Storage teams need to link servers and disk arrays through one shared switch. They need a 24-port Fibre Channel SAN switch one rack unit high. Technicians change transceivers by hand while it runs; for any other repair it is unplugged and taken out of the rack.

All cables and the mains cord meet the switch on one face, which looks into the hot aisle, so cool air comes from the opposite side. Cable bundles hang in front of that face, yet the serial number and network address must stay readable there. The room is dry and clean.

The maker is an electronics firm with its own assembly hall. It can call on general suppliers of mouldings, castings, machined parts, sheet metal, extrusions, springs, films, circuit boards, cables and catalogue components.

| Need | Target or limit |
|---|---|
| Volume | 20,000 a year |
| Data ports | 24 SFP+, 8 Gbit/s; opening 14 x 8.95 mm, pitch 14.25 mm; transceivers of 0.8 W |
| Other connections | RJ45 serial, RJ45 Ethernet, USB-A, IEC C14 mains |
| Rack space | 44.45 mm high, 450 mm between posts |
| Existing rails | 10 mm thick each side; M4 screws 25, 50, 200, 225 and 250 mm behind the port face, 21.5 mm above the underside |
| Depth overall | at most 350 mm |
| Mass | at most 5 kg |
| Mains | 100 to 240 V, at most 70 W with all ports filled |
| Cooling | air in at up to 40 °C, warmed by at most 15 °C, also after one failure in the cooling; chips under 100 °C |
| Transceiver insertion | at most 18 N |
| Push on the top | 250 N on a 30 mm disc, without touching parts inside |
| Mains plug | 60 N push or pull |
| Air openings | at most 5 mm across |
| Identity record | field of 35 x 35 mm, stays attached under a 20 N pull |
| Standards | IEC 62368-1; class A radio emission |

---

**Fitting 24 ports into one unit**

The rails leave 430 mm of width. I take a body 429 wide and 43 high. With 0.5 mm of film under its floor, 0.95 mm stays free in the rack unit. I measure x across, y rearward from the port face and z up from the underside of the floor's sheet.

A single row of ports needs 24 x 14.25 = 342 mm. The windows for two RJ45 jacks (16.6 each) and USB (13), and the 51.6 mm mains flange, bring that to 440 mm. It doesn't fit side by side, so the ports go in two rows of twelve.

The two rows could be a stacked cage on one face of a board, with tall sockets. The upper row's signals would then run down long contact tails, which I don't want at 8 Gbit/s. Instead I put the main board near half height, z 16 to 19, with cages on both faces. All 24 sockets are then the same low surface-mounted part, and the lower row is simply turned over. The price is that cages must be pressed in from both sides.

The cages' pins are 2.5 mm long and the board is 3 mm thick, so two pins facing each other would collide. I stagger them by 4 mm.

Each row is three cages of four ports, 66.2 mm apart. One cage of twelve would leave the face sheet with two long slots and a thin bar between them. Three blocks leave 8.95 mm between cages, enough for a screw that ties the face to the tray at two heights.

**A port that latches, grounds and lets go**

A cage is a folded shell, three dividers and a floor, all in 0.25 mm nickel silver. Their lugs are folded over to lock the cage. The floor carries the latch tongues, which swing toward the board's middle plane. The board therefore stops at y = 10 under the tongues.

Behind each module stands one arm of a 0.5 mm stainless spring. A seated module bends it by 0.9 mm. Taken as a cantilever 11.2 long and 3.5 wide, it gives 3EIδ/L³ = 13 N and about 1,020 MPa. While the port beside it is empty, the post that carries it also twists, so I expect 9 to 10 N. With both filled the twists cancel, and I count on the full 13 N. That leaves something for contact drag within 18 N, but the strip must be very hard.

The gap between cage and face would leak radio noise. Bowed fingers 0.08 mm thick close it, pressed in by 0.4 mm. They hook into notches in the cage's mouth, because a module's shoulder stops on that mouth and nothing may stand ahead of it.

Port lights can't sit at the front, where cages fill the board. Their LEDs stand behind the cages, and moulded clear pipes carry the light over the top.

**Air from the back, heat out past the ports**

Modules take 19 W, the switch chip 14, the processor 3, the fans 7 and USB 2.5. That is 46 W, or about 57 W at the plug with 80% conversion. For a 12 °C rise I need 57 / (1.13 x 1005 x 12) = 4.2 l/s; for 15 °C, 3.3 l/s.

There is 40.8 mm between floor and lid, so 40 mm fans are the largest that stand upright. Each moves 6.6 l/s in free air. A stopped fan lets air run back through about 820 mm² of bore, against some 1,600 mm² of front vents, so roughly a third of the flow is lost. With two fans and one stopped, the ceiling would be 4.4 l/s before any resistance, which is too close. With three, it is 8.8 l/s.

The fans hang on a sheet wall across the case, with an open space behind it, so they draw from the whole rear grille. Film baffles push the air toward the heat sinks and leave a slot under the board for the lower cages.

The switch chip's sink has 19 fins with 34,000 mm² of surface. At 20 W/m²K that is about 1.5 K/W, or 20 K at 14 W, against the 45 K that air already warmed to 55 °C leaves.

**Mains beside the logic**

Behind the board, the supply would need mains leads running past 200 mm of logic. Beside it, at y 79 to 181, the supply sits right behind the inlet, and the rail screws leave that stretch of the side free. It is a bought 100 W open-frame unit, with film under it, over it and between it and the board.

The inlet sits on a bracket welded to the tray, and its flange passes through a window in the cover. Supply, inlet and earth stud are all on the tray, so no lead crosses to the cover. Under 60 N, each screw loads the bracket's face with at most 30 x 8.9 = 267 N·mm. The weakest section is the two strips above and below the opening, 4.4 x 1.2 mm each, with at most 126 MPa. Two eyes below the inlet take a cord-retaining bail.

**Two sheets and one lid that slides**

A separate port panel would add a second long seam beside the ports. I make front, top and sides one cover, over a tray that carries the board, supply, inlet and fans. The tray is 1.2 mm and the cover 1 mm galvanised steel, about 3.0 kg together. At 1.5 mm they would weigh 4.0 kg and take the switch to 5.2 kg.

The line rate of 8.5 Gbit/s has its fundamental at 4.25 GHz, where a 35 mm slot is half a wave. Dimples every 20 mm along the tray's sides press on the cover's bare inside. Foam gaskets close the front, rear and corners, except at the label card's slot, which is 42 mm wide, more than that half wave, and may leak.

The lid clears the switch sink by 1.55 mm, and the upper baffle's glued foot takes 0.5 of that at the sink's front end. Unsupported, a 1 mm sheet of this size sags about 18 mm under 250 N by plate theory. Seven hexagonal posts on the board carry the load through standoffs to the floor.

A label on the face would hide behind cables. A film card slides out 35 mm along the floor, left of the board, instead, and a barb in its slot keeps it captive.

**Making it**

Twenty thousand a year is 80 a day, which suits a turret and a brake for the tray. The cover and fan wall are blanked in dies and folded; the cover is powder coated with its contact faces masked. The blanks of tray and cover are brushed along their cut edges before they are folded, since raw edges can cut a hand. Cages, ejector springs and fingers come in tens of thousands and more, so they run in progressive dies. Sinks are sawn from extrusion, and films are cut on steel-rule dies. Sockets, jacks, fans, inlet, supply, chips and fasteners are bought.

Assembly starts with the tray's clinched parts, bracket, card and films. The board is built up with its cages, pipes and sinks. The fan wall goes in, then the supply, the board, the lid posts and the inlet, and the leads are plugged in while the tray is open. The cover is set down 7 mm ahead of its place and slid back over the cage mouths, while three hooks catch under the rear flange. Nine front and four side screws close it.

**Where it stands against the brief**

- Volume: the processes suit 20,000 a year; not costed.
- Ports and connections: met for count, size and place; 24 openings of 14 x 8.95 at 14.25 pitch, and all four other connections on the same face. The 8 Gbit/s links are to be tested.
- Rack and rails: met on nominal sizes; 429 x 43.5 mm with the film under the floor, and M4 nuts at the rail positions, measured from the floor's sheet. Only 0.5 mm is free beside each rail, so the folded width must be checked.
- Depth: met, 314.5 mm with the card home, including its grip, and 307 + 35 + 7.5 = 349.5 mm while the card is pulled out to be read. A travel of 50 mm and a grip of 8.5 would make that 365.5 mm, 15.5 too many.
- Mass: met by estimate, 4.2 kg; to be weighed.
- Mains: the bought supply takes 100 to 240 V; 57 W is an estimate, to be tested.
- Air rise, also with one fan stopped, and chip temperatures: to be tested. The fans have no flaps.
- Insertion force: to be tested. The ejector's stress is the tightest in the design: 1,020 MPa is above the 965 at which full-hard 301 may yield, so a harder temper must be specified.
- 250 N on top: to be tested between the posts. Missed over the fans: they stand 0.4 mm under the lid, which by the same plate theory allows a span of about 307 x √(0.4 / 18) = 46 mm, and the nearest posts are 87 mm ahead. This sum takes the sheet as carried along its edges, so single posts won't do: the lid needs hard bars close along both sides of each fan. Their length has to be worked out, they will obstruct some air, and the push is to be tested there too. Nor is it shown over the sinks: the 1.05 mm left at their front ends allows 74 mm by that sum, while the switch sink's posts are up to 79 mm apart and the processor sink's only two stand 112 mm behind the port face. More posts or lower sinks have to be worked out.
- Mains plug: not shown at the bracket, since its DX51D has no guaranteed yield point to set against 126 MPa. It needs a grade that has one, such as S250GD with 250 MPa; the spot welds are to be tested.
- Air openings: met; the vents are 3.1 mm across corners. The floor's cut-outs for the low front screws and the card's guides are 7 to 8 mm wide, and the one for the card's stop is 4.4 x 4 mm or 5.9 across corners, so a film glued under the floor closes them, for 0.5 of the 1.45 mm that the body leaves in the rack unit. The rear wall runs through to its top bend: no hook reaches it, and a notch 8 mm wide and 2.7 high would be too large.
- Identity record: met for size, with 41 x 35 mm clear in front of the face. Under 20 N the slot's edge sees 10 MPa on the barb; to be tested.
- Safety and emission: to be tested. The card's slot first needs a conductive closure, perhaps a metallised card between grounding contacts; the model has none yet.

I accept some weak spots. Fans and supply can't be changed in the rack. The front screws have only 2.2 mm of thread.  
I haven't put these changes into the model that follows, and they hold up its release: the bars beside the fans, more posts or lower sinks, the closure of the card's slot, the bracket's steel grade and the ejector's harder temper.

design.py (build123d, millimetres) builds the pieces and their assembly, and ends with product, the parts list, where each made piece names the folder of its shop programs. Its other words: bodies: what moves as one, the first standing still; joins: how the copies of a body hold; joints: a tree, each at 0 in the pose drawn; holds_by: the pair that keeps a setting, or hand, or load; stops: copies that meet at the end of a range; cables: drawn only; order: each copy with the way it comes from, and how far; show: about six seconds of the product at work; bends: pressed aside as the other moves; limbs: a latch, tab or flap that bends as part of its piece; yearly: how many are made in a year; spec: the ratings, loads, sizes and flows of such a product; tools: tool points with their payload. Part 1 of 2:

FILE: design.py
"""24-port Fibre Channel switch, 1U. x runs across, y from the port face to the rear, z up."""
from math import cos, radians, sin, sqrt, tan

from build123d import *


# Case: passes the 450 between 19 inch rack posts and fits one unit of 44.45
WIDTH, DEPTH, HEIGHT = 429, 307, 43
COVER_T, COVER_R, TRAY_T, TRAY_R = 1, 0.8, 1.2, 1  # sheets and their inside radii
GAP, RELIEF = 0.2, 1.5  # between flanges at a corner; beside a bend
TRAY_PLAY, COVER_SLIDE = 0.4, 7  # each side, inside the cover; the cover is set down so far ahead of its place
FOAM_T, FOAM_SQUEEZED = 1.5, 1  # conductive gaskets and pads, all drawn free
TRAY_W, TRAY_H, TRAY_FRONT = WIDTH - 2 * (COVER_T + TRAY_PLAY), HEIGHT - COVER_T - FOAM_SQUEEZED, COVER_T + FOAM_SQUEEZED
REAR_W, REAR_FLANGE = TRAY_W - 2 * (TRAY_T + GAP), 12
COVER_BEND, TRAY_BEND = COVER_R + COVER_T, TRAY_R + TRAY_T

# Main board, at half height, with cages on both faces
BOARD_Z, BOARD_T = 16, 3  # pressed to +-0.15 in thickness, which sets the upper ports' height
BOARD_TOP, BOARD_MID = BOARD_Z + BOARD_T, BOARD_Z + BOARD_T / 2
BOARD_LEFT, BOARD_RIGHT, BOARD_REAR = -144, 133, 202
BOARD_FRONT, BOARD_STEP_X, BOARD_PORT_EDGE = 2.5, -69, 10  # set back under the latch tongues

# SFP cage 1x4 (INF-8074); y from its mouth, z from the board
PORT_W, PORT_H, CAGE_L, CAGE_T = 14, 8.95, 48.8, 0.25
PORT_PITCH, BLOCK_PITCH, BLOCK_MID, MOUTH_Y = PORT_W + CAGE_T, 66.2, 27.8, -2
BLOCK_X = [BLOCK_MID + i * BLOCK_PITCH for i in (-1, 0, 1)]
PORT_X = [(i - 1.5) * PORT_PITCH for i in range(4)]
WALL_X = [(i - 2) * PORT_PITCH for i in range(5)]
FLOOR_Z, FLOOR_L = 0.5, 36
CAGE_W, CAGE_H, CAGE_BEND = 4 * PORT_PITCH + CAGE_T, FLOOR_Z + PORT_H + CAGE_T, 2 * CAGE_T
PIN_Y, PIN_SHIFT, PIN_HOLE, LEG_W = (14, 22, 30, 41), 4, 1.05, 2.5  # walls that face each other across the board are staggered
PIN_SIDE, PIN_EYE, PIN_EYE_Z = [(0.2, -2.5), (0.6, -1.8), (0.6, -0.8), (0.45, 0)], (0.4, 1.6), -1.25  # needle eye, closed by its hole
ALL_PIN_Y, REAR_GAP = [y + shift for y in PIN_Y for shift in (0, PIN_SHIFT)], 0.3  # the rear wall clears the tracks
LUG_Y, REAR_LUG_Y, LUG_L, LUG_FOLD, SLOT_PLAY = (4.5, 16, 29, 42), 34, LEG_W, 1, 0.05  # the walls' lugs, folded over roof and floor
LUG_PATH = [(0, -CAGE_T), (0, CAGE_T / 2), (LUG_FOLD - CAGE_T / 2, CAGE_T / 2)]
CAGE_VENT_D, REAR_VENT_Z = 2.5, 6.5
ROOF_VENTS = [(x + dx, y) for x in PORT_X for dx in (-3, 3) for y in range(22, 47, 6)]
CAGE_REAR_VENTS = [x + dx for x in PORT_X for dx in (-4, 0, 4)]
TONGUE_W, TONGUE_L, TONGUE_SLIT, TONGUE_ROOT, LIP_L, LIP_ANGLE = 5.6, 14, 0.5, 13.5, 1.3, 30
TONGUE_KINK, TONGUE_RISE = 7.5, 0.5  # it lies flat in the floor, and only its end with the window rises to follow the module
TONGUE_SWING, WEB_H = 5.7, 1.6  # degrees that free a post of 0.65; the port face's bar between the two rows, which it clears
LATCH_WINDOW = [(-1.6, 2.3), (1.6, 2.3), (1.6, 5.3), (0, 6.6), (-1.6, 5.3)]  # takes the module's latch post
TAB_PATH, TAB_SLIT = [(3.5, 0), (4, 0), (14, 0.75), (15, 0.5)], 0.3  # (y, reach into the port): tabs that ground and steady a module
WALL_TAB_W, WALL_TAB_Z, DIVIDER_TAB_APART = 2.2, FLOOR_Z + PORT_H / 2, 4
EJECTOR_T, EJECTOR_R, EJECTOR_SLIT, EJECTOR_REACH = 0.5, 2, 0.6, 46.6  # a seated module ends at 47.5 and bends its arm back
EJECTOR_W, EJECTOR_Z, ARM_Z, ARM_X = CAGE_W - 2 * CAGE_T - 0.15, (1, CAGE_H - 0.5), 5.7, (2, 13.2)  # the arms pass over the sockets
ARM_PATH = [(ARM_X[0], CAGE_L - EJECTOR_T / 2), (ARM_X[0] + 0.6, CAGE_L - EJECTOR_T / 2), (ARM_X[1], EJECTOR_REACH + EJECTOR_T / 2)]
ARM_POSTS, ARM_STRIP_TOP = WALL_X[1::2], ARM_Z - EJECTOR_SLIT  # the arms stand back to back on two posts, each held by a divider's step
FINGER_T, FINGER_R, FINGER_W, FINGER_PITCH, FINGER_PRESS = 0.08, 0.16, 3, PORT_PITCH / 3, 0.4
MOUTH_NOTCH = (FINGER_W + 0.3, 0.6)  # keeps a pressed finger's curl behind the mouth, on which a module's shoulder stops (INF-8074)
FINGER_ROOT, FINGER_CREST = 10.8, 2.8  # y of a bow's root, and of its crest in the window's rim
FINGER_NOSE, FINGER_HOOK = MOUTH_NOTCH[1] - 1, MOUTH_NOTCH[1] + 0.8  # y of the corner that is curled round the notch's edge, and of the hook's end inside
FINGER_GAP, WEB_GAP = 0.8, (BOARD_T - WEB_H) / 2 + FLOOR_Z - CAGE_T  # from the cage to its window's rim, and to the bar
BAND_SPINE, COMB_SPINE, COMB_NOTCH = (11.2, 13.1), (14.2, 16.7), 15.3  # the comb's spine lies behind the tongues, between the dividers' legs
ROOF_FINGERS, FLOOR_FINGERS = ([x + i * FINGER_PITCH for x in PORT_X for i in steps] for steps in ((-1, 0, 1), (-1, 1)))
SIDE_FINGERS = [WALL_TAB_Z + s * FINGER_PITCH / 2 for s in (-1, 1)]
MODULE_CARD_Z = 2.75  # middle of an SFP module's card over its underside, which rests on the cage's floor (INF-8074)
SOCKET_Y, SOCKET, SOCKET_SLOT, SOCKET_SLOT_Z = 38.4, (11.2, 9.2, 5.4), (9.4, 6, 1.3), FLOOR_Z + MODULE_CARD_Z  # SFP connector
SOCKET_PEG_X, SOCKET_PEG_D = 4.8, 1.55

# Port face; places are (x, z)
WINDOW = (CAGE_W + 2 * FINGER_GAP, PORT_H + 2 * CAGE_T + FINGER_GAP + WEB_GAP)
WINDOWS = [(x, BOARD_MID + side * (WEB_H + WINDOW[1]) / 2) for x in BLOCK_X for side in (1, -1)]
JACK, JACK_X, JACK_WINDOW, JACK_Z = (15.9, 21.5, 13.5), (-113.7, -94.5), (16.6, 14.4), BOARD_TOP + 6.75
JACK_PEG_X, JACK_PEG_Y, JACK_PEG_D = 5.7, 11, 3.2
JACK_LAMP, JACK_LAMP_AT = (2.8, 1.5, 2), (5.5, 2.1)
USB_X, USB_Z, USB_WINDOW = -77.3, BOARD_TOP + 4, (13, 5.5)
LAMP_X, LAMP_Z = -125.7, (2.54, 7.62)  # double 3 mm lamp; heights over the board
LAMP_HOLE = 3.5
PIPE_Z, PIPE_HOLE = 32, 2.1
PIPE_X = [x + dx for x in PORT_X for dx in (-3.6, 2.8)]  # upper port, lower port
INLET_X, INLET_Z, INLET_SCREWS, INLET_FLANGE_T = 171.3, 23.3, 40, 3.5
INLET_TIP, INLET_CORNER, INLET_R, INLET_PLAY = 27.7, (15, 12.3), 4.4, 0.25  # the flange, and its room in the cover's window
INLET_FLANGE = [(s * x, s * z) for s in (1, -1) for x, z in ((INLET_TIP, 0), INLET_CORNER, (-INLET_CORNER[0], INLET_CORNER[1]))]
EYE_X, EYE_Z = (INLET_X - 13, INLET_X + 13), 5.5
EYE_T, EYE_H, EYE_OUT, EYE_HOLE, EYE_TANG, EYE_HEAD = 1.5, 5.4, 2.4, 2, 3, (4.2, 1)
SCREW_Z, SCREW_HIGH_Z, SCREW_D, SCREW_PITCH, SCREW_SINK, SCREW_HOLE = 3.6, 27.6, 2.5, 0.45, 5, 3.6
SCREW_L, SCREW_HEAD, SCREW_CONE = 4, 4.7, (SCREW_SINK - SCREW_HOLE) / 2  # undercut heads lie flush in the thin sheet
POST_X = (BLOCK_MID - BLOCK_PITCH / 2, BLOCK_MID + BLOCK_PITCH / 2)
LOW_SCREW_X = (-204.7, -135.2, -78.7, *POST_X, 134.1, 204.7)
FRONT_SCREWS = [(x, SCREW_Z) for x in LOW_SCREW_X] + [(x, SCREW_HIGH_Z) for x in POST_X]
FRONT_WINDOWS = [(WINDOW, WINDOWS), (JACK_WINDOW, [(x, JACK_Z) for x in JACK_X]), (USB_WINDOW, [(USB_X, USB_Z)]),
                 ((EYE_T + GAP, EYE_TANG + GAP), [(x, EYE_Z) for x in EYE_X])]

# Vents: hexagons in columns 3.5 apart; a level is half of the 4 between the holes of a column
VENT_AF, VENT_COL, VENT_LEVEL, VENT_Z = 2.7, 3.5, 2, 2.1
JACK_FIELD, TOP_FIELD, MID_FIELD, END_FIELD = -126.8, -66.6, 126.1, 191.9


def vents(field, columns):
    """The places of a field's holes, from the levels that each of its columns has."""
    return [(field + i * VENT_COL, VENT_Z + k * VENT_LEVEL) for i, levels in enumerate(columns) for k in levels]


BY_INLET = [(2, 4, 16, 18), (1, 3, 5, 15, 17), (2, 4, 6, 14, 16, 18)]
FRONT_VENTS = (vents(JACK_FIELD, [(2, 4, 6), (1, 3, 5)] * 6 + [(2, 4, 6), (3, 5), (4, 6), (3, 5), (2, 4, 6)])
               + vents(TOP_FIELD, [(18,), (17,)] * 27 + [(18,)])
               + vents(MID_FIELD, [range(k, 19, 2) for k in (1, 2, 5, 4, 1)] + BY_INLET[::-1])
               + vents(END_FIELD, BY_INLET + [range(k, 19, 2) for k in (5, 10, 13)]))
UPPER_HALVES = (vents(JACK_FIELD, [(0,), ()] * 7) + vents(TOP_FIELD, [(16,), ()] * 28)
                + vents(MID_FIELD, [(), (), (3,)]) + vents(END_FIELD, [(), (), (), (3,)]))
LOWER_HALVES = vents(TOP_FIELD, [(), (19,)] * 27)
VENT = [(VENT_AF / sqrt(3) * cos(radians(a)), VENT_AF / sqrt(3) * sin(radians(a))) for a in range(0, 360, 60)]
UPPER_HALF, LOWER_HALF = VENT[:4], VENT[3:] + VENT[:1]
ROUND_VENT_D, ROUND_VENT_PITCH, ROUND_VENT_Z, ROUND_VENT_COUNT = 2.8, 4.4, 2.7, 13
ROUND_VENTS = [(x + (i - ROUND_VENT_COUNT // 2) * ROUND_VENT_PITCH, ROUND_VENT_Z) for x in BLOCK_X for i in range(ROUND_VENT_COUNT)]
GRILLE_X, GRILLE_Z, GRILLE_ROWS, GRILLE_COUNT = -196, 5.6, 16, 51
GRILLE_LOW_ROWS, GRILLE_LOW_COUNT = 3, 7  # these run on under the label field
GRILLE = [(GRILLE_X + (2 * i + row % 2) * VENT_COL, GRILLE_Z + row * VENT_LEVEL) for row in range(GRILLE_ROWS)
          for i in range(GRILLE_COUNT + (GRILLE_LOW_COUNT if row < GRILLE_LOW_ROWS else 0))]

# The tray's front: ears with tapped collars, with gaskets on the cover between them and up the corners
# A collar lies too low for a bend under it, so each ear stands on a leg beside its screw
EAR_RIM, EAR_ARM_Z, EAR_COLLAR_H, EAR_ROOT = 2.7, 5, 1, COVER_T + TRAY_BEND + TRAY_T / 2
EAR_LEG_IN, EAR_LEG_OUT, CARD_LEG_OUT = EAR_RIM + TRAY_T, 6.9, 11.5  # from the screw; two legs run on up to the card's notch
EARS = [(x, side, CARD_LEG_OUT if x < JACK_FIELD else EAR_LEG_OUT, (SCREW_HIGH_Z if x in POST_X else SCREW_Z) + EAR_RIM)
        for x, side in zip(LOW_SCREW_X, (1, -1, 1, -1, 1, -1, -1))]  # screw, side and reach of the leg, top
EAR_SPANS = [sorted((x - side * EAR_RIM, x + side * reach)) for x, side, reach, _ in EARS]
SEAM_X = [(a[1] + b[0]) / 2 for a, b in zip(EAR_SPANS[1:], EAR_SPANS[2:])]
LONG_GASKET, SHORT_GASKET = (59, FOAM_T, FOAM_T), (37, FOAM_T, FOAM_T)

# The inlet's bracket, welded to the floor
BRACKET_W, BRACKET_NECK, BRACKET_SHOULDER, BRACKET_HEAD, INLET_HOLE = 59, 10.6, 24, (16.5, 14.7), (28.6, 20.6)
BRACKET_LEG_Y, BRACKET_FOOT = (6, 40), 14

# Sides and rear
RAIL_Z, RAIL_Y, RAIL_D, RAIL_HOLE = 21.5, (25, 50, 200, 225, 250), 4, 5.5  # none faces the supply
RAIL_SCREWS, SIDE_SCREWS = [(y, RAIL_Z) for y in RAIL_Y], [(100, 11.5), (285, 11.5)]
SEAT_D, DIMPLE_D, DIMPLE_PRESS = 10, 2, 0.05  # seats for the nuts fill the tray's play; dimples press on the cover's bare inside
SIDE_DIMPLES = [(y, 35) for y in range(12, 300, 20)]
CLINCH = {SCREW_D: (4.2, 6.3, 1.5), RAIL_D: (5.4, 7.9, 2)}  # self-clinching nuts: shank, body, height
REAR_TOP_Z = 38.3  # here the rear wall's flat sheet meets its top flange
HOOK_X, HOOK_Y, HOOK_W, HOOK_L, HOOK_PAD, HOOK_ANGLE, HOOK_LEAD = (-107, 0, 107), 281, 7, 20.5, 8, 30, (2.5, 1)
HOOK_DROP = HEIGHT - COVER_T - (TRAY_H - TRAY_T)
HOOK_PATH = [(y, z - COVER_T / 2) for y, z in ((0, 0), (HOOK_PAD, 0), (HOOK_PAD + HOOK_DROP / tan(radians(HOOK_ANGLE)), -HOOK_DROP),
                                               (HOOK_L - HOOK_LEAD[0], -HOOK_DROP), (HOOK_L, -HOOK_DROP - HOOK_LEAD[1]))]
GASKET, GASKET_Y = (420, 4, FOAM_T), DEPTH - COVER_SLIDE - 2.5  # the cover comes down on top of it, and the hooks squeeze it

# Pull-out card
CARD_X, CARD_W, CARD_OUT, NOTCH = -170, 41, 7.5, (42, 2.2)
FILM_T, CARD_END, CARD_TRAVEL, CARD_SLOT_W = 0.5, 115, 35, 6  # pulled out, the card stays within 350 of the rear
GUIDE_Y, GUIDE_W, GUIDE_L, GUIDE_H, GUIDE_ROOT = (14, 44), 7, 7, 2, 22.9  # lanced guides
BARB_Y, BARB_W, BARB_L, BARB_RISE = 56, 4, 5, 10  # stops the card coming out
STOP_Y, CARD_SLOT = CARD_END + TRAY_T / 2 + 0.1, (BARB_Y - BARB_L / 2 - 1, BARB_Y + BARB_L / 2 + CARD_TRAVEL)  # upright tab behind it
DETENTS, DETENT_H, DETENT_HOLE = [(0, GUIDE_Y[1])], 0.7, 4  # holds the card home, then runs in its slot, so that the card meets the barb lying flat
FLOOR_FILM = [(0, 420, 9), (CARD_X, 54, 124)]  # x, width and length: a strip under the ears, and a field under the card's lances

# Light pipes; y from the port face, z from the pipes' axis
PIPE_W, PIPE_TIP_D, PIPE_TIP_L, PIPE_LEAD, LED_Y, LED_ROOM = 2, 1.6, 2.5, 0.4, 58, 1.5
PIPE_BAR_Y, PIPE_BAR_W, PIPE_BAR_T, PIPE_DRAFT = (17, 52), 3.5, 1.2, 0.6
PIPE_POST_X, PIPE_PEG_D = [x - 0.4 for x in WALL_X[1::2]], 2
CATCH_T, CATCH_X, CATCH_BARB, CATCH_GRIP, CATCH_TIP = 1.1, (-0.3, 0.8), 0.5, BOARD_T + 0.3, 1.5  # hooks through the board
CATCH = [(CATCH_X[0], 0), (CATCH_X[0], -CATCH_GRIP - CATCH_TIP), (CATCH_X[1], -CATCH_GRIP - CATCH_TIP),
         (CATCH_X[1] + CATCH_BARB, -CATCH_GRIP), (CATCH_X[1], -CATCH_GRIP), (CATCH_X[1], 0)]

# Chips and their sinks
CHIPS = {"Switch": {"at": (BLOCK_MID, 112), "chip": 35, "fins": 21, "lane": 7},
         "Processor": {"at": (-102, 112), "chip": 23, "fins": 15, "lane": 5}}
CHIP_H, PAD_T, PAD_SQUEEZED, SINK_BASE, SINK_H, SINK_L, FIN_T, FIN_PITCH = 3, 0.5, 0.45, 3, 18, 60, 1.2, 4.4
SINK_Z, PUSH_HOLE, PUSH_INSET = BOARD_TOP + CHIP_H + PAD_SQUEEZED, 3.2, 6
SPRING_D, SPRING_WIRE, SPRING_L, SPRING_FREE = 5.2, 0.6, 8, 12

# Fans (40 mm, holes 32 apart), their wall, and the two baffles that drive the air through the sinks
FAN, FAN_L, FAN_HOLES, FAN_OPENING, FAN_PITCH_X, FAN_Y, FAN_Z = 40, 28, 32, 37, 130, 262, 21.6
FAN_X = [BLOCK_MID + i * FAN_PITCH_X for i in (-1, 0, 1)]
FAN_SCREWS = [(i * FAN_HOLES / 2, k * FAN_HOLES / 2) for i in (-1, 1) for k in (-1, 1)]
FAN_WALL_W, FAN_WALL_H, FAN_WALL_CORNER = TRAY_W - 2 * TRAY_T - 0.6, 40.3, 1.5
BAY_X, BAY_W, FOOT_L, FOOT_HOLE_Y = [x - FAN_PITCH_X / 2 for x in FAN_X], 80, 18, 11  # each bay has a foot, and a padded flange under the lid
FEET, WALL_FLANGE, WALL_TOP, WALL_PAD = [(x, BAY_W) for x in BAY_X] + [(194, 26)], 6, TRAY_H - TRAY_T, (BAY_W, 4, FOAM_T)
BAFFLE_X, BAFFLE_Y, BAFFLE_FOOT, BAFFLE_GAP, FILM_R = (-210, 137), 80, 12, 3, 1
FLOOR_BAFFLE = ((BOARD_LEFT, BAFFLE_X[1]), 10)  # leaves a slot under the board for the lower cages
TOP_BAFFLE = ((-BAFFLE_X[1], -BAFFLE_X[0]), 37,  # hangs from the cover, so its own x is -x; it is cut back over the board and the sinks
              [((-BAFFLE_X[1], BAFFLE_GAP - BOARD_LEFT), HEIGHT - COVER_T - BOARD_TOP - BAFFLE_GAP),
               *[([s * (chip["fins"] // 2) * FIN_PITCH - chip["at"][0] for s in (-1, 1)], BAFFLE_GAP) for chip in CHIPS.values()]])

# Supply (open frame, 2 x 4 inch), its insulator and the earth stud
PSU_AT, PSU, PSU_HOLES, PSU_Z, PSU_PLUG_Y, PSU_PLUG_H = (INLET_X, 130), (50.8, 101.6, 1.6), (44.45, 95.25), 8, 45, 12
PSU_POSTS = [(i * PSU_HOLES[0] / 2, k * PSU_HOLES[1] / 2) for i in (-1, 1) for k in (-1, 1)]
INSULATOR_L, INSULATOR_HOLE, INSULATOR_NOTCH = 112, 5, (22, 15)  # the 12 V leads pass the notch
INSULATOR_PATH = [(32, FILM_T / 2), (-32, FILM_T / 2), (-32, 37)]
LID_FILM = (64, INSULATOR_L, FILM_T)
EARTH_AT, WASHER_T, LUG_T = (196, 62), 0.6, 0.8

# Board fixings and headers
STANDOFF_HOLE, M3_HOLE, BOARD_HOLE, PSU_HOLE, COLLAR_H = 4.2, 3.4, 3.5, 3.2, 1.1
POST_COLUMNS = [POST_X[0] + i * BLOCK_PITCH for i in range(-2, 3)]
BOARD_SCREWS = [(x, 30) for x in POST_COLUMNS] + [(x, 195) for x in (POST_COLUMNS[0], BLOCK_X[0], *POST_COLUMNS[3:])]
LID_POSTS = [(x, y) for x in POST_X for y in (68, 147)] + [(x, 112) for x in (POST_COLUMNS[0], -64, POST_COLUMNS[4])]  # keep the lid off sinks and supply
BOARD_POSTS, LID_POST_H, LID_POST_THREAD = BOARD_SCREWS + LID_POSTS, HEIGHT - COVER_T - BOARD_TOP, 8
POWER_HEADER, POWER_PITCH, FAN_HEADERS, FAN_PITCH = (122, 180), 3.96, [(x, 194) for x in (-82, 44, 108)], 2.54

FRONT = Plane.XZ
UP, BACK = (Align.CENTER, Align.CENTER, Align.MIN), (Align.CENTER, Align.MIN, Align.MIN)

DOWN = (Align.CENTER, Align.CENTER, Align.MAX)


def bent(path, t, r):
    """The section of sheet t thick, bent to the inside radius r along a middle line."""
    with BuildSketch() as section:
        with BuildLine():
            FilletPolyline(*path, radius=r + t / 2)
        trace(line_width=t)
    return section.sketch


def hexagons(places):
    return [Wire.make_polygon([(x + u, z + v) for u, v in VENT]) for x, z in places]


def push_pins(chip):
    """Four places in the lanes without a fin."""
    return [(i * chip["lane"] * FIN_PITCH, k * (SINK_L / 2 - PUSH_INSET)) for i in (-1, 1) for k in (-1, 1)]


def emboss(top, height):
    """Raises a round boss out of the tray's sheet, which lies under z = 0."""
    Cone(top / 2 + height, top / 2, height, align=UP)
    with Locations((0, 0, -TRAY_T)):
        Cone(top / 2 + height, top / 2, height, align=UP, mode=Mode.SUBTRACT)

def collar(t, d=3, height=COLLAR_H):
    """An extruded and tapped hole in sheet t thick that lies under z = 0."""
    Cylinder((d + t) / 2, t + height, align=DOWN)
    Hole(d / 2, t + height)


def on_sides(width, places):
    """Places (y, z) on both sides of the case, with z looking outward."""
    return [Location((s * width / 2, y, z), (0, s * 90, 0)) for s in (1, -1) for y, z in places]


def make_cover():
    half, top, corner = (WIDTH - COVER_T) / 2, HEIGHT - COVER_T / 2, COVER_BEND + COVER_T / 2
    with BuildSketch() as face:
        Rectangle(WIDTH, HEIGHT - COVER_BEND, align=(Align.CENTER, Align.MIN))
        for size, places in [*FRONT_WINDOWS, (NOTCH, [(CARD_X, NOTCH[1] / 2)])]:
            with Locations(places):
                Rectangle(*size, mode=Mode.SUBTRACT)
        for d, places in ((ROUND_VENT_D, ROUND_VENTS), (PIPE_HOLE, [(x + dx, PIPE_Z) for x in BLOCK_X for dx in PIPE_X]),
                          (LAMP_HOLE, [(LAMP_X, BOARD_TOP + z) for z in LAMP_Z])):
            with Locations(places):
                Circle(d / 2, mode=Mode.SUBTRACT)
        with Locations((INLET_X, INLET_Z)):
            add(inlet_flange(-INLET_PLAY), mode=Mode.SUBTRACT)
        for corners, places in ((UPPER_HALF, UPPER_HALVES), (LOWER_HALF, LOWER_HALVES)):
            with Locations(places):
                Polygon(*corners, align=None, mode=Mode.SUBTRACT)
    panel = Face(face.face().outer_wire(), [*face.face().inner_wires(), *hexagons(FRONT_VENTS)])
    with BuildPart() as cover:
        with BuildSketch(Plane.XZ.offset(-DEPTH)):  # top and sides
            add(bent([(-half, 0), (-half, top), (half, top), (half, 0)], COVER_T, COVER_R))
        extrude(amount=DEPTH - COVER_T - GAP)
        with Locations((0, 0, HEIGHT)):
            Box(WIDTH - 2 * corner, corner, COVER_T, align=(Align.CENTER, Align.MIN, Align.MAX), mode=Mode.SUBTRACT)
        with BuildSketch(Plane.YZ):  # front bend
            add(bent([(COVER_T / 2, HEIGHT - corner), (COVER_T / 2, top), (corner, top)], COVER_T, COVER_R))
        extrude(amount=WIDTH / 2 - corner, both=True)
        with Locations(on_sides(WIDTH, RAIL_SCREWS)):
            Hole(RAIL_HOLE / 2, COVER_T)
        with Locations(on_sides(WIDTH, SIDE_SCREWS)):
            CounterSinkHole(SCREW_HOLE / 2, SCREW_SINK / 2, COVER_T, 90)
        extrude(FRONT * panel, COVER_T, dir=(0, 1, 0))
        with Locations([(side * WIDTH / 2, 0, HEIGHT) for side in (1, -1)]):  # corner reliefs
            Box(2 * corner, 2 * corner, 2 * corner, mode=Mode.SUBTRACT)
        with Locations(FRONT), Locations(FRONT_SCREWS):
            CounterSinkHole(SCREW_HOLE / 2, SCREW_SINK / 2, COVER_T, 90)
    return cover.part


def make_tray():
    half, mid, corner = (TRAY_W - TRAY_T) / 2, TRAY_T / 2, TRAY_BEND + TRAY_T / 2
    wall = Pos(0, (corner + REAR_TOP_Z) / 2) * Rectangle(REAR_W, REAR_TOP_Z - corner)
    grille = Face(wall.wire(), hexagons(GRILLE))
    with BuildPart() as tray:
        with BuildSketch(Plane.XZ.offset(-DEPTH)):  # floor and sides
            add(bent([(-half, TRAY_H), (-half, mid), (half, mid), (half, TRAY_H)], TRAY_T, TRAY_R))
        extrude(amount=DEPTH - TRAY_FRONT)
        with Locations((0, DEPTH, 0)):
            Box(TRAY_W, 2 * corner, 2 * corner, mode=Mode.SUBTRACT)
        with BuildSketch(Plane.YZ):  # the rear wall's lower bend
            add(bent([(DEPTH - corner, mid), (DEPTH - mid, mid), (DEPTH - mid, corner)], TRAY_T, TRAY_R))
        extrude(amount=TRAY_W / 2 - corner, both=True)
        for x, side, reach, top in EARS:
            with Locations((x + side * (reach + RELIEF - EAR_LEG_IN) / 2, 0, 0)):
                Box(reach + RELIEF + EAR_LEG_IN, EAR_ROOT, TRAY_T, align=BACK, mode=Mode.SUBTRACT)
            with BuildSketch(Plane.YZ.offset(x + side * EAR_LEG_IN)):
                add(bent([(EAR_ROOT, mid), (COVER_T + mid, mid), (COVER_T + mid, EAR_ARM_Z)], TRAY_T, TRAY_R))
            extrude(amount=side * (reach - EAR_LEG_IN))
            with BuildSketch(FRONT.offset(-COVER_T)):
                with Locations((x, SCREW_Z - EAR_RIM)):
                    Rectangle(2 * EAR_RIM, top - SCREW_Z + EAR_RIM, align=(Align.CENTER, Align.MIN))
                with Locations((x + side * reach / 2, TRAY_BEND)):
                    Rectangle(reach, EAR_ARM_Z - TRAY_BEND, align=(Align.CENTER, Align.MIN))
            extrude(amount=-TRAY_T)
        with Locations(FRONT.offset(-COVER_T)), Locations(FRONT_SCREWS):
            collar(TRAY_T, SCREW_D, EAR_COLLAR_H)
        for d, places in ((RAIL_D, RAIL_SCREWS), (SCREW_D, SIDE_SCREWS)):  # seats for clinch nuts
            with Locations(on_sides(TRAY_W, places)):
                emboss(SEAT_D, TRAY_PLAY)
                Hole(CLINCH[d][0] / 2, TRAY_T)
        with Locations(on_sides(TRAY_W, SIDE_DIMPLES)):
            emboss(DIMPLE_D, TRAY_PLAY + DIMPLE_PRESS)
        with Locations([(CARD_X + x, y, TRAY_T) for x, y in DETENTS]):
            emboss(DIMPLE_D, DETENT_H)
        step = [(-TRAY_T, mid), (0, mid), (GUIDE_H, mid + GUIDE_H), (GUIDE_L - GUIDE_H * (sqrt(2) - 1), mid + GUIDE_H)]
        ramp = [(-TRAY_T, mid), (0, mid), (BARB_L * cos(radians(BARB_RISE)), mid + BARB_L * sin(radians(BARB_RISE)))]
        upright = [(-TRAY_T, mid), (0, mid), (0, mid + BARB_L)]
        lances = [((CARD_X - side * GUIDE_ROOT, y), (side, 0, 0), GUIDE_W, GUIDE_L, step) for side in (1, -1) for y in GUIDE_Y]
        lances += [((CARD_X, y), (0, 1, 0), BARB_W, BARB_L, path) for y, path in ((BARB_Y - BARB_L / 2, ramp), (STOP_Y, upright))]
        for root, way, w, length, path in lances:
            across = Plane(origin=root, x_dir=way, z_dir=Vector(way).cross(Vector(0, 0, 1)))
            with BuildSketch(across):
                Rectangle(length, TRAY_T, align=Align.MIN)
            extrude(amount=w / 2, both=True, mode=Mode.SUBTRACT)
            with BuildSketch(across):
                add(bent(path, TRAY_T, GAP))
            extrude(amount=w / 2, both=True)
        for d, places in FLOOR_HOLES:
            with Locations(places):
                Hole(d / 2, TRAY_T)
        with BuildSketch(Plane.YZ):  # top flange of the rear wall
            add(bent([(DEPTH - mid, REAR_TOP_Z), (DEPTH - mid, TRAY_H - mid), (DEPTH - REAR_FLANGE, TRAY_H - mid)], TRAY_T, TRAY_R))
        extrude(amount=REAR_W / 2, both=True)
        extrude(Plane.XZ.offset(-DEPTH) * grille, TRAY_T, dir=(0, -1, 0), clean=False)
    return tray.part


BRACKET_FACE = [(i * x, k * z) for i, k in ((1, 1), (-1, 1), (-1, -1), (1, -1))
                for x, z in [(BRACKET_SHOULDER, BRACKET_NECK / 2), BRACKET_HEAD][::i * k]]


def make_inlet_bracket():
    """Holds the inlet behind the cover's window, so that no lead crosses to the cover. z = 0 is the inlet's axis."""
    half, mid, floor = (BRACKET_W - TRAY_T) / 2, TRAY_T / 2, 1.5 * TRAY_T - INLET_Z
    with BuildPart() as bracket:
        with BuildSketch():  # neck, bent back at both ends
            add(bent([(-half, BRACKET_LEG_Y[0]), (-half, mid), (half, mid), (half, BRACKET_LEG_Y[0])], TRAY_T, TRAY_R))
        extrude(amount=BRACKET_NECK / 2, both=True)
        with BuildSketch(FRONT):
            Polygon(*BRACKET_FACE, align=None)
        extrude(amount=-TRAY_T)
        with BuildSketch(FRONT.offset(-BRACKET_LEG_Y[0])):  # legs and feet
            add(bent([(half, BRACKET_NECK / 2), (half, floor), (half - BRACKET_FOOT, floor)], TRAY_T, TRAY_R))
            mirror(about=Plane.YZ)
        extrude(amount=BRACKET_LEG_Y[0] - BRACKET_LEG_Y[1])
        with BuildSketch(FRONT):
            Rectangle(*INLET_HOLE)
        extrude(amount=-TRAY_T, mode=Mode.SUBTRACT)
        with Locations(FRONT), GridLocations(INLET_SCREWS, 0, 2, 1):
            collar(TRAY_T)
    return bracket.part


def make_hook():
    with BuildPart() as hook:
        with BuildSketch(Plane.YZ):
            add(bent(HOOK_PATH, COVER_T, COVER_R))
        extrude(amount=HOOK_W / 2, both=True)
    return hook.part


def make_eye(staked=True):
    """Takes the end of a cord retaining bail, which isn't fitted. x points into the case; the tang is spread behind the port face."""
    spread, height = EYE_HEAD if staked else (EYE_TANG, EYE_HEAD[0] * EYE_HEAD[1] / EYE_TANG)
    with BuildPart() as eye:
        with BuildSketch():
            with Locations((-EYE_OUT, 0)):
                Circle(EYE_H / 2)
            Rectangle(EYE_OUT, EYE_H, align=(Align.MAX, Align.CENTER))
            split(bisect_by=Plane.YZ, keep=Keep.BOTTOM)
            Rectangle(COVER_T, EYE_TANG, align=(Align.MIN, Align.CENTER))
            with Locations((COVER_T, 0)):
                Rectangle(height, spread, align=(Align.MIN, Align.CENTER))
            with Locations((-EYE_OUT, 0)):
                Circle(EYE_HOLE / 2, mode=Mode.SUBTRACT)
        extrude(amount=EYE_T)
    return eye.part


def make_card():
    with BuildPart() as card:
        with BuildSketch():
            with BuildLine():
                Polyline((-CARD_W / 2, 0), (-CARD_W / 2, CARD_END), (CARD_W / 2, CARD_END), (CARD_W / 2, 0))
                ThreePointArc((CARD_W / 2, 0), (0, -CARD_OUT), (-CARD_W / 2, 0))
            make_face()
            with Locations((0, sum(CARD_SLOT) / 2)):
                Rectangle(CARD_SLOT_W, CARD_SLOT[1] - CARD_SLOT[0], mode=Mode.SUBTRACT)
            with Locations(DETENTS):
                Circle(DETENT_HOLE / 2, mode=Mode.SUBTRACT)
        extrude(amount=FILM_T)
    return card.part


def make_floor_film():
    """Glued under the floor, it closes the cut-outs of the ears and of the card's lances."""
    with BuildPart() as film:
        for x, width, length in FLOOR_FILM:
            with Locations((x, 0, 0)):
                Box(width, length, FILM_T, align=BACK)
    return film.part


def floor_lugs(shift):
    """One at the mouth, and one in a slot that this wall's legs leave free."""
    return LUG_Y[0], REAR_LUG_Y - shift


def cage_wall(top, shift):
    """A wall of the cage in (y, z): it stands on the floor, and on the board by legs that end in needle-eye pins."""
    with BuildSketch() as wall:
        Polygon((0, FLOOR_Z), (FLOOR_L, FLOOR_Z), (FLOOR_L, 0), (CAGE_L, 0), (CAGE_L, top), (0, top), align=None)
        with Locations([(y, FLOOR_Z) for y in floor_lugs(shift)]):
            Rectangle(LUG_L, CAGE_T + LUG_FOLD, align=(Align.CENTER, Align.MAX))
        with Locations([(y + shift, 0) for y in PIN_Y]):
            Rectangle(LEG_W, FLOOR_Z, align=(Align.CENTER, Align.MIN))
            Polygon(*PIN_SIDE, *[(-y, z) for y, z in PIN_SIDE[::-1]], align=None)
            with Locations((0, PIN_EYE_Z)):
                SlotOverall(PIN_EYE[1], PIN_EYE[0], rotation=90, mode=Mode.SUBTRACT)
    return wall.sketch


def ground_tab():
    """Slits a tab free and bends it toward +y. x runs along the cage, in the middle of the sheet."""
    with Locations((TAB_PATH[0][0], 0)):
        Box(TAB_PATH[-1][0] - TAB_PATH[0][0] + TAB_SLIT, CAGE_T, WALL_TAB_W + 2 * TAB_SLIT, align=(Align.MIN, Align.CENTER, Align.CENTER), mode=Mode.SUBTRACT)
    with Locations((0, 0, -WALL_TAB_W / 2)):
        add(Solid.extrude(bent(TAB_PATH, CAGE_T, CAGE_T).face(), (0, 0, WALL_TAB_W)))


def fold_lug():
    """Folds a lug that stands out of its slot along y over toward x, flat onto the sheet."""
    Box(CAGE_T, LUG_FOLD, LUG_L, align=(Align.CENTER, Align.MIN, Align.CENTER), mode=Mode.SUBTRACT)
    with Locations((0, 0, -LUG_L / 2)):
        add(Solid.extrude(bent(LUG_PATH, CAGE_T, SLOT_PLAY).face(), (0, 0, LUG_L)))


BAND_PLACES = [Pos(x, 0, CAGE_H) for x in ROOF_FINGERS] + on_sides(CAGE_W, [(0, z) for z in SIDE_FINGERS])


def make_cage_shell(folded=True):
    half, top, corner = WALL_X[-1], CAGE_H - CAGE_T / 2, CAGE_BEND + CAGE_T / 2
    back, rear_w = CAGE_L + CAGE_T / 2, CAGE_W - 2 * corner
    with BuildPart() as shell:
        with BuildSketch(Plane.XZ):
            add(bent([(-half, CAGE_H - corner), (-half, top), (half, top), (half, CAGE_H - corner)], CAGE_T, CAGE_T))
        extrude(amount=-(CAGE_L + CAGE_T - corner))
        for x, shift in ((-half, 0), (half, PIN_SHIFT)):
            with BuildSketch(Plane.YZ.offset(x)):
                add(cage_wall(CAGE_H - corner, shift))
            extrude(amount=CAGE_T / 2, both=True)
        with BuildSketch(Plane.YZ):
            add(bent([(CAGE_L + CAGE_T - corner, top), (back, top), (back, REAR_GAP)], CAGE_T, CAGE_T))
        extrude(amount=rear_w / 2, both=True)
        with BuildSketch(Plane.XY.offset(CAGE_H)):
            with Locations(ROOF_VENTS):
                Circle(CAGE_VENT_D / 2)
            with Locations([(x, y) for x in WALL_X[1:-1] for y in LUG_Y]):
                Rectangle(CAGE_T + SLOT_PLAY, LUG_L + SLOT_PLAY)
        extrude(amount=-CAGE_T, mode=Mode.SUBTRACT)
        with Locations(Plane.XZ.offset(-CAGE_L)), Locations([(x, REAR_VENT_Z) for x in CAGE_REAR_VENTS]):
            Hole(CAGE_VENT_D / 2, CAGE_T)
        with Locations(BAND_PLACES):
            Box(*MOUTH_NOTCH, CAGE_T, align=(Align.CENTER, Align.MIN, Align.MAX), mode=Mode.SUBTRACT)
        with Locations([Plane((s * half, 0, WALL_TAB_Z), (0, 1, 0), (0, 0, s)) for s in (1, -1)]):
            ground_tab()
        if folded:
            with Locations([Plane((s * half, y, FLOOR_Z - CAGE_T), (-s, 0, 0), (0, -s, 0)) for s, shift in ((-1, 0), (1, PIN_SHIFT)) for y in floor_lugs(shift)]):
                fold_lug()
    return shell.part


def divider_outline(shift):
    with BuildSketch() as side:
        add(cage_wall(CAGE_H - CAGE_T, shift))
        with Locations([(y, CAGE_H - CAGE_T) for y in LUG_Y]):
            Rectangle(LUG_L, CAGE_T + LUG_FOLD, align=(Align.CENTER, Align.MIN))
        with Locations((CAGE_L, EJECTOR_Z[0] - SLOT_PLAY)):  # this step traps the ejector spring against the rear wall
            Rectangle(EJECTOR_T + SLOT_PLAY / 2, CAGE_H, align=(Align.MAX, Align.MIN), mode=Mode.SUBTRACT)
    return side.sketch


def make_divider(shift, folded=True):
    with BuildPart() as divider:
        extrude(divider_outline(shift), CAGE_T, dir=(0, 0, 1))
        with Locations([Location((0, WALL_TAB_Z + s * DIVIDER_TAB_APART / 2, CAGE_T / 2), (s * 90, 0, 0)) for s in (1, -1)]):
            ground_tab()
        if folded:
            lugs = [(y, CAGE_H, 1) for y in LUG_Y] + [(y, FLOOR_Z - CAGE_T, -1) for y in floor_lugs(shift)]
            with Locations([Plane((y, z, CAGE_T / 2), (0, 0, 1), (-s, 0, 0)) for y, z, s in lugs]):
                fold_lug()
    return divider.part


def make_ejector():
    """A plate inside the cage's rear wall, with one arm for each port, which pushes the module out when its latch lets go."""
    with BuildPart() as ejector:
        with Locations((0, CAGE_L - EJECTOR_T, EJECTOR_Z[0])):
            Box(EJECTOR_W, EJECTOR_T, ARM_STRIP_TOP - EJECTOR_Z[0], align=BACK)
            with Locations([(x, 0) for x in ARM_POSTS]):
                Box(2 * ARM_X[0], EJECTOR_T, EJECTOR_Z[1] - EJECTOR_Z[0], align=BACK)
        with BuildSketch(Plane.XY.offset(ARM_Z)):
            with Locations([(x, 0) for x in ARM_POSTS]):
                add(bent(ARM_PATH, EJECTOR_T, EJECTOR_R))
            mirror(about=Plane.YZ)
        extrude(amount=EJECTOR_Z[1] - ARM_Z)
    return ejector.part

TONGUE_PATH = [(y, z + CAGE_T / 2) for y, z in ((TONGUE_L, 0), (TONGUE_KINK, 0), (LIP_L, TONGUE_RISE), (0, TONGUE_RISE - LIP_L * tan(radians(LIP_ANGLE))))]
FLOOR_SLOTS = [(x, y) for x in WALL_X for y in (LUG_Y[0], *ALL_PIN_Y) if y < FLOOR_L]

def make_cage_floor():
    with BuildPart() as floor:
        with BuildSketch():
            Rectangle(CAGE_W, FLOOR_L, align=(Align.CENTER, Align.MIN))
            with Locations(FLOOR_SLOTS):
                Rectangle(CAGE_T + SLOT_PLAY, LUG_L + SLOT_PLAY, mode=Mode.SUBTRACT)
            with Locations([(x, 0) for x in PORT_X]):
                Rectangle(TONGUE_W + 2 * TONGUE_SLIT, TONGUE_L, align=(Align.CENTER, Align.MIN), mode=Mode.SUBTRACT)
            with Locations([(x, 0) for x in FLOOR_FINGERS]):
                Rectangle(*MOUTH_NOTCH, align=(Align.CENTER, Align.MIN), mode=Mode.SUBTRACT)
        extrude(amount=CAGE_T)
        with BuildSketch(*[Plane.YZ.offset(x) for x in PORT_X]):  # latch tongues with a lead-in lip
            add(bent(TONGUE_PATH, CAGE_T, CAGE_T))
        extrude(amount=TONGUE_W / 2, both=True)
        with BuildSketch(), Locations([(x, 0) for x in PORT_X]):
            Polygon(*LATCH_WINDOW, align=None)
        extrude(amount=CAGE_T + TONGUE_RISE, mode=Mode.SUBTRACT)
    return floor.part


def finger_path(gap, spine):
    """(y, height over the cage's skin): from the spine over a crest in the window's rim, through the mouth's notch and back along the inside."""
    crest, inside = gap + FINGER_PRESS - FINGER_T, -CAGE_T - FINGER_T
    corners = (spine[1], 0), (FINGER_ROOT, 0), (FINGER_CREST, crest), (FINGER_NOSE, inside), (FINGER_HOOK, inside)
    return [(y, z + FINGER_T / 2) for y, z in corners]


def finger(gap, spine):
    """A grounding finger, drawn free. The window's rim rides up the bow and presses it in, while its hook slides in the mouth's notch."""
    with BuildPart() as bow:
        with BuildSketch(Plane.YZ):
            add(bent(finger_path(gap, spine), FINGER_T, FINGER_R))
        extrude(amount=FINGER_W / 2, both=True)
    return bow.part


def make_finger_band():
    """Wraps the roof and both sides of a cage."""
    half, top, low = (CAGE_W + FINGER_T) / 2, CAGE_H + FINGER_T / 2, SIDE_FINGERS[0] - FINGER_W / 2
    with BuildPart() as band:
        with BuildSketch(Plane.XZ.offset(-BAND_SPINE[1])):
            add(bent([(-half, low), (-half, top), (half, top), (half, low)], FINGER_T, CAGE_BEND))
        extrude(amount=BAND_SPINE[1] - BAND_SPINE[0])
        with Locations(BAND_PLACES):
            add(finger(FINGER_GAP, BAND_SPINE))
    return band.part


def make_finger_comb():
    """Lies under a cage's floor, with a finger on each side of each tongue. z points away from the floor."""
    with BuildPart() as comb:
        with Locations((0, COMB_SPINE[0], 0)):
            Box(2 * FLOOR_FINGERS[-1] + FINGER_W, COMB_SPINE[1] - COMB_SPINE[0], FINGER_T, align=BACK)
        with Locations([(x, 0, 0) for x in WALL_X[1:-1]]):
            Box(FINGER_PITCH - FINGER_W, COMB_NOTCH, FINGER_T, align=BACK, mode=Mode.SUBTRACT)
        with Locations([(x, 0, 0) for x in FLOOR_FINGERS]):
            add(finger(WEB_GAP, COMB_SPINE))
    return comb.part


def make_light_pipes():
    half, board, roof = PIPE_W / 2, BOARD_TOP - PIPE_Z, BOARD_TOP + CAGE_H - PIPE_Z
    with BuildPart() as pipes:
        with BuildSketch(*[Plane.YZ.offset(x) for x in PIPE_X]):  # each ends in a mirror facet over its LED
            Polygon((PIPE_TIP_L, -half), (LED_Y + half, -half), (LED_Y - half, half), (PIPE_TIP_L, half), align=None)
        extrude(amount=half, both=True)
        with Locations(Plane.XZ), Locations([(x, 0) for x in PIPE_X]):
            Cylinder(PIPE_TIP_D / 2, PIPE_TIP_L, align=DOWN)
        chamfer(pipes.edges().group_by(Axis.Y)[0], PIPE_LEAD)
        with Locations([(PIPE_X[0], y, -half) for y in PIPE_BAR_Y]):
            Box(PIPE_X[-1] - PIPE_X[0], PIPE_BAR_W, PIPE_BAR_T, align=(Align.MIN, Align.CENTER, Align.MIN))
        with BuildSketch(Plane.XY.offset(-half)), Locations([(x, LED_Y) for x in PIPE_X]):
            Rectangle(PIPE_W, PIPE_W)
        extrude(amount=board + LED_ROOM + half, taper=PIPE_DRAFT)
        for y, foot in zip(PIPE_BAR_Y, (roof, board)):  # posts on the cage's roof and on the board
            with Locations([(x, y, -half) for x in PIPE_POST_X]):
                Cone(PIPE_BAR_W / 2 - 0.1 + (foot + half) * tan(radians(PIPE_DRAFT)), PIPE_BAR_W / 2 - 0.1, -half - foot, align=DOWN)
        with BuildSketch(*[Plane(origin=(x, PIPE_BAR_Y[1], board), x_dir=(s, 0, 0), z_dir=(0, -s, 0)) for x, s in zip(PIPE_POST_X, (-1, 1))]):
            Polygon(*CATCH, align=None)  # the rear posts bend inward until these catch under the board
        extrude(amount=CATCH_T / 2, both=True)
    return pipes.part


BOARD_PROP_Y = COVER_T + TRAY_T + 0.3  # two noses back the tall ears against a screwdriver's push
BOARD_OUTLINE = [(BOARD_LEFT, BOARD_FRONT), (BOARD_STEP_X, BOARD_FRONT), (BOARD_STEP_X, BOARD_PORT_EDGE),
                 *[(x + s * EAR_RIM, y) for x in POST_X for s in (-1, 1) for y in (BOARD_PROP_Y, BOARD_PORT_EDGE)[::s]],
                 (BOARD_RIGHT, BOARD_PORT_EDGE), (BOARD_RIGHT, BOARD_REAR), (BOARD_LEFT, BOARD_REAR)]
BOARD_R = 2
SOCKETS = [(x + dx, MOUTH_Y + SOCKET_Y + SOCKET[1] / 2) for x in BLOCK_X for dx in PORT_X]
CAGE_PINS = [(x + dx, MOUTH_Y + y) for x in BLOCK_X for dx in WALL_X for y in ALL_PIN_Y]
PUSH_PINS = [(chip["at"][0] + x, chip["at"][1] + y) for chip in CHIPS.values() for x, y in push_pins(chip)]
PEG_HOLES = [(PUSH_HOLE, PUSH_PINS), (PIPE_PEG_D, [(x + dx, PIPE_BAR_Y[1]) for x in BLOCK_X for dx in PIPE_POST_X]),
             (SOCKET_PEG_D, [(x + s * SOCKET_PEG_X, y) for x, y in SOCKETS for s in (1, -1)]),
             (JACK_PEG_D, [(x + s * JACK_PEG_X, JACK_PEG_Y) for x in JACK_X for s in (1, -1)])]
SUPPLY_POSTS = [(PSU_AT[0] + x, PSU_AT[1] + y) for x, y in PSU_POSTS]
WALL_STUDS = [(x, FAN_Y + FOOT_HOLE_Y) for x, _ in FEET]
FLOOR_HOLES = [(STANDOFF_HOLE, BOARD_POSTS + SUPPLY_POSTS), (3, WALL_STUDS), (4, [EARTH_AT])]


def board_outline():
    with BuildSketch() as outline:
        Polygon(*BOARD_OUTLINE, align=None)
        fillet(outline.vertices(), BOARD_R)
    return outline.sketch


def make_board():
    with BuildPart() as board:
        with BuildSketch():
            add(board_outline())
            for d, places in [(BOARD_HOLE, BOARD_POSTS), (PIN_HOLE, CAGE_PINS), *PEG_HOLES]:
                with Locations(places):
                    Circle(d / 2, mode=Mode.SUBTRACT)
        extrude(amount=BOARD_T)
    return board.part


def sink_section(chip):
    """Fins on a base; one is left out on each side, as a lane for the push pins."""
    half = chip["fins"] // 2
    with BuildSketch() as section:
        Rectangle(2 * half * FIN_PITCH + FIN_T, SINK_BASE, align=(Align.CENTER, Align.MIN))
        with Locations([(i * FIN_PITCH, 0) for i in range(-half, half + 1) if abs(i) != chip["lane"]]):
            Rectangle(FIN_T, SINK_H, align=(Align.CENTER, Align.MIN))
    return section.sketch


def make_sink(chip):
    with BuildPart() as sink:
        with BuildSketch(Plane.XZ):
            add(sink_section(chip))
        extrude(amount=SINK_L / 2, both=True)
        with Locations(push_pins(chip)):
            Hole(PUSH_HOLE / 2, SINK_BASE)
    return sink.part


def make_block(width, length, height):
    """Pads, gaskets, the lid's film, the chips' packages and the jack's LEDs."""
    with BuildPart() as block:
        Box(width, length, height, align=UP)
    return block.part


def make_ring(outer, bore, height):
    """Springs at their fitted length, standoffs and the toothed washer."""
    with BuildPart() as ring:
        Cylinder(outer / 2, height, align=UP)
        Hole(bore / 2)
    return ring.part


def make_fan_wall():
    mid, corner = COVER_T / 2, COVER_BEND + COVER_T / 2
    with BuildPart() as wall:
        Box(FAN_WALL_W, COVER_T, FAN_WALL_H, align=BACK)
        chamfer(wall.edges().filter_by(Axis.Y).group_by(Axis.Z)[0], FAN_WALL_CORNER)
        for x, width in FEET:
            with Locations((x, 0, 0)):
                Box(width + 2 * RELIEF, COVER_T, corner, align=BACK, mode=Mode.SUBTRACT)
            with BuildSketch(Plane.YZ.offset(x)):
                add(bent([(mid, corner), (mid, mid), (FOOT_L, mid)], COVER_T, COVER_R))
            extrude(amount=width / 2, both=True)
        with Locations([(x, 0, WALL_TOP - corner) for x in BAY_X]):
            Box(BAY_W + 2 * RELIEF, COVER_T, FAN_WALL_H, align=BACK, mode=Mode.SUBTRACT)
        with BuildSketch(*[Plane.YZ.offset(x) for x in BAY_X]):
            add(bent([(mid, WALL_TOP - corner), (mid, WALL_TOP - mid), (WALL_FLANGE, WALL_TOP - mid)], COVER_T, COVER_R))
        extrude(amount=BAY_W / 2, both=True)
        with Locations([(x, FOOT_HOLE_Y) for x, _ in FEET]):
            Hole(M3_HOLE / 2, COVER_T)
        with Locations(Plane.XZ), Locations([(x, FAN_Z - TRAY_T) for x in FAN_X]):
            Hole(FAN_OPENING / 2, COVER_T)
            with Locations(FAN_SCREWS):
                collar(COVER_T)
    return wall.part


def baffle_path(height):
    return [(BAFFLE_FOOT, FILM_T / 2), (0, FILM_T / 2), (0, height)]


def make_baffle(span, height, cuts=()):
    """A wall of film across the case, on a foot with a sticky back."""
    with BuildPart() as baffle:
        with BuildSketch(Plane.YZ.offset(span[0])):
            add(bent(baffle_path(height), FILM_T, FILM_R))
        extrude(amount=span[1] - span[0])
        for (left, right), rest in cuts:
            with Locations((left, 0, rest)):
                Box(right - left, 2 * FILM_T, height, align=(Align.MIN, Align.CENTER, Align.MIN), mode=Mode.SUBTRACT)
    return baffle.part


def make_insulator():
    with BuildPart() as film:
        with BuildSketch(Plane.XZ):
            add(bent(INSULATOR_PATH, FILM_T, FILM_R))
        extrude(amount=INSULATOR_L / 2, both=True)
        with Locations(PSU_POSTS):
            Hole(INSULATOR_HOLE / 2, FILM_T)
        with Locations((INSULATOR_PATH[-1][0], INSULATOR_L / 2, INSULATOR_PATH[-1][1])):
            Box(2 * FILM_T, *INSULATOR_NOTCH, align=(Align.CENTER, Align.MAX, Align.MAX), mode=Mode.SUBTRACT)
    return film.part


# Bought parts

def make_socket():
    with BuildPart() as socket:
        Box(*SOCKET, align=UP)
        with Locations((0, -SOCKET[1] / 2, SOCKET_SLOT_Z)):
            Box(*SOCKET_SLOT, align=(Align.CENTER, Align.MIN, Align.CENTER), mode=Mode.SUBTRACT)
        with GridLocations(2 * SOCKET_PEG_X, 0, 2, 1):
            Cylinder(SOCKET_PEG_D / 2 - 0.05, 1, align=DOWN)
    return socket.part


def make_jack(lamps):
    """RJ45 jack, latch down: mouth 11.9 x 6.8, latch slots 6.3 and 4.06, catch 2.4 behind the face."""
    mouth_z, sill, deep, catch = 3.9, 0.6, 11, 2.4
    with BuildPart() as jack:
        Box(*JACK, align=BACK)
        for w, y, low, high in ((11.9, 0, mouth_z, mouth_z + 6.8), (6.3, 0, mouth_z - 1.5, mouth_z),
                                (4.06, 0, sill, mouth_z), (6.3, catch, sill, mouth_z)):
            with Locations((0, y, low)):
                Box(w, deep - y, high - low, align=BACK, mode=Mode.SUBTRACT)
        with Locations([(x, 0.2, JACK[2]) for x in (-2.9, 2.9)]):  # the shield's grounding tabs
            Box(2.8, 4, JACK_Z + JACK_WINDOW[1] / 2 - BOARD_TOP - JACK[2], align=BACK)
        with Locations([(s * JACK_PEG_X, JACK_PEG_Y) for s in (1, -1)]):
            Cylinder(JACK_PEG_D / 2 - 0.05, BOARD_T, align=DOWN)
        if lamps:
            with Locations([(s * JACK_LAMP_AT[0], 0, JACK_LAMP_AT[1] - JACK_LAMP[2] / 2) for s in (1, -1)]):
                Box(*JACK_LAMP, align=BACK, mode=Mode.SUBTRACT)
    return jack.part


def make_usb():
    """USB-A socket: mouth 12.5 x 5.1, tongue 11.1 x 1.85."""
    axis, along = USB_Z - BOARD_TOP, (Align.CENTER, Align.MIN, Align.CENTER)
    with BuildPart() as usb:
        Box(13.1, 14, axis + 2.85, align=BACK)
        with Locations((0, 0, axis)):
            Box(12.5, 9, 5.1, align=along, mode=Mode.SUBTRACT)
        with Locations((0, 0.5, axis + 1)):
            Box(11.1, 9, 1.85, align=along)
        with Locations([(x, -GAP, axis + 2.85) for x in (-3.5, 3.5)]):  # the shell's grounding tabs
            Box(2.5, 1, 0.6, align=BACK)
    return usb.part
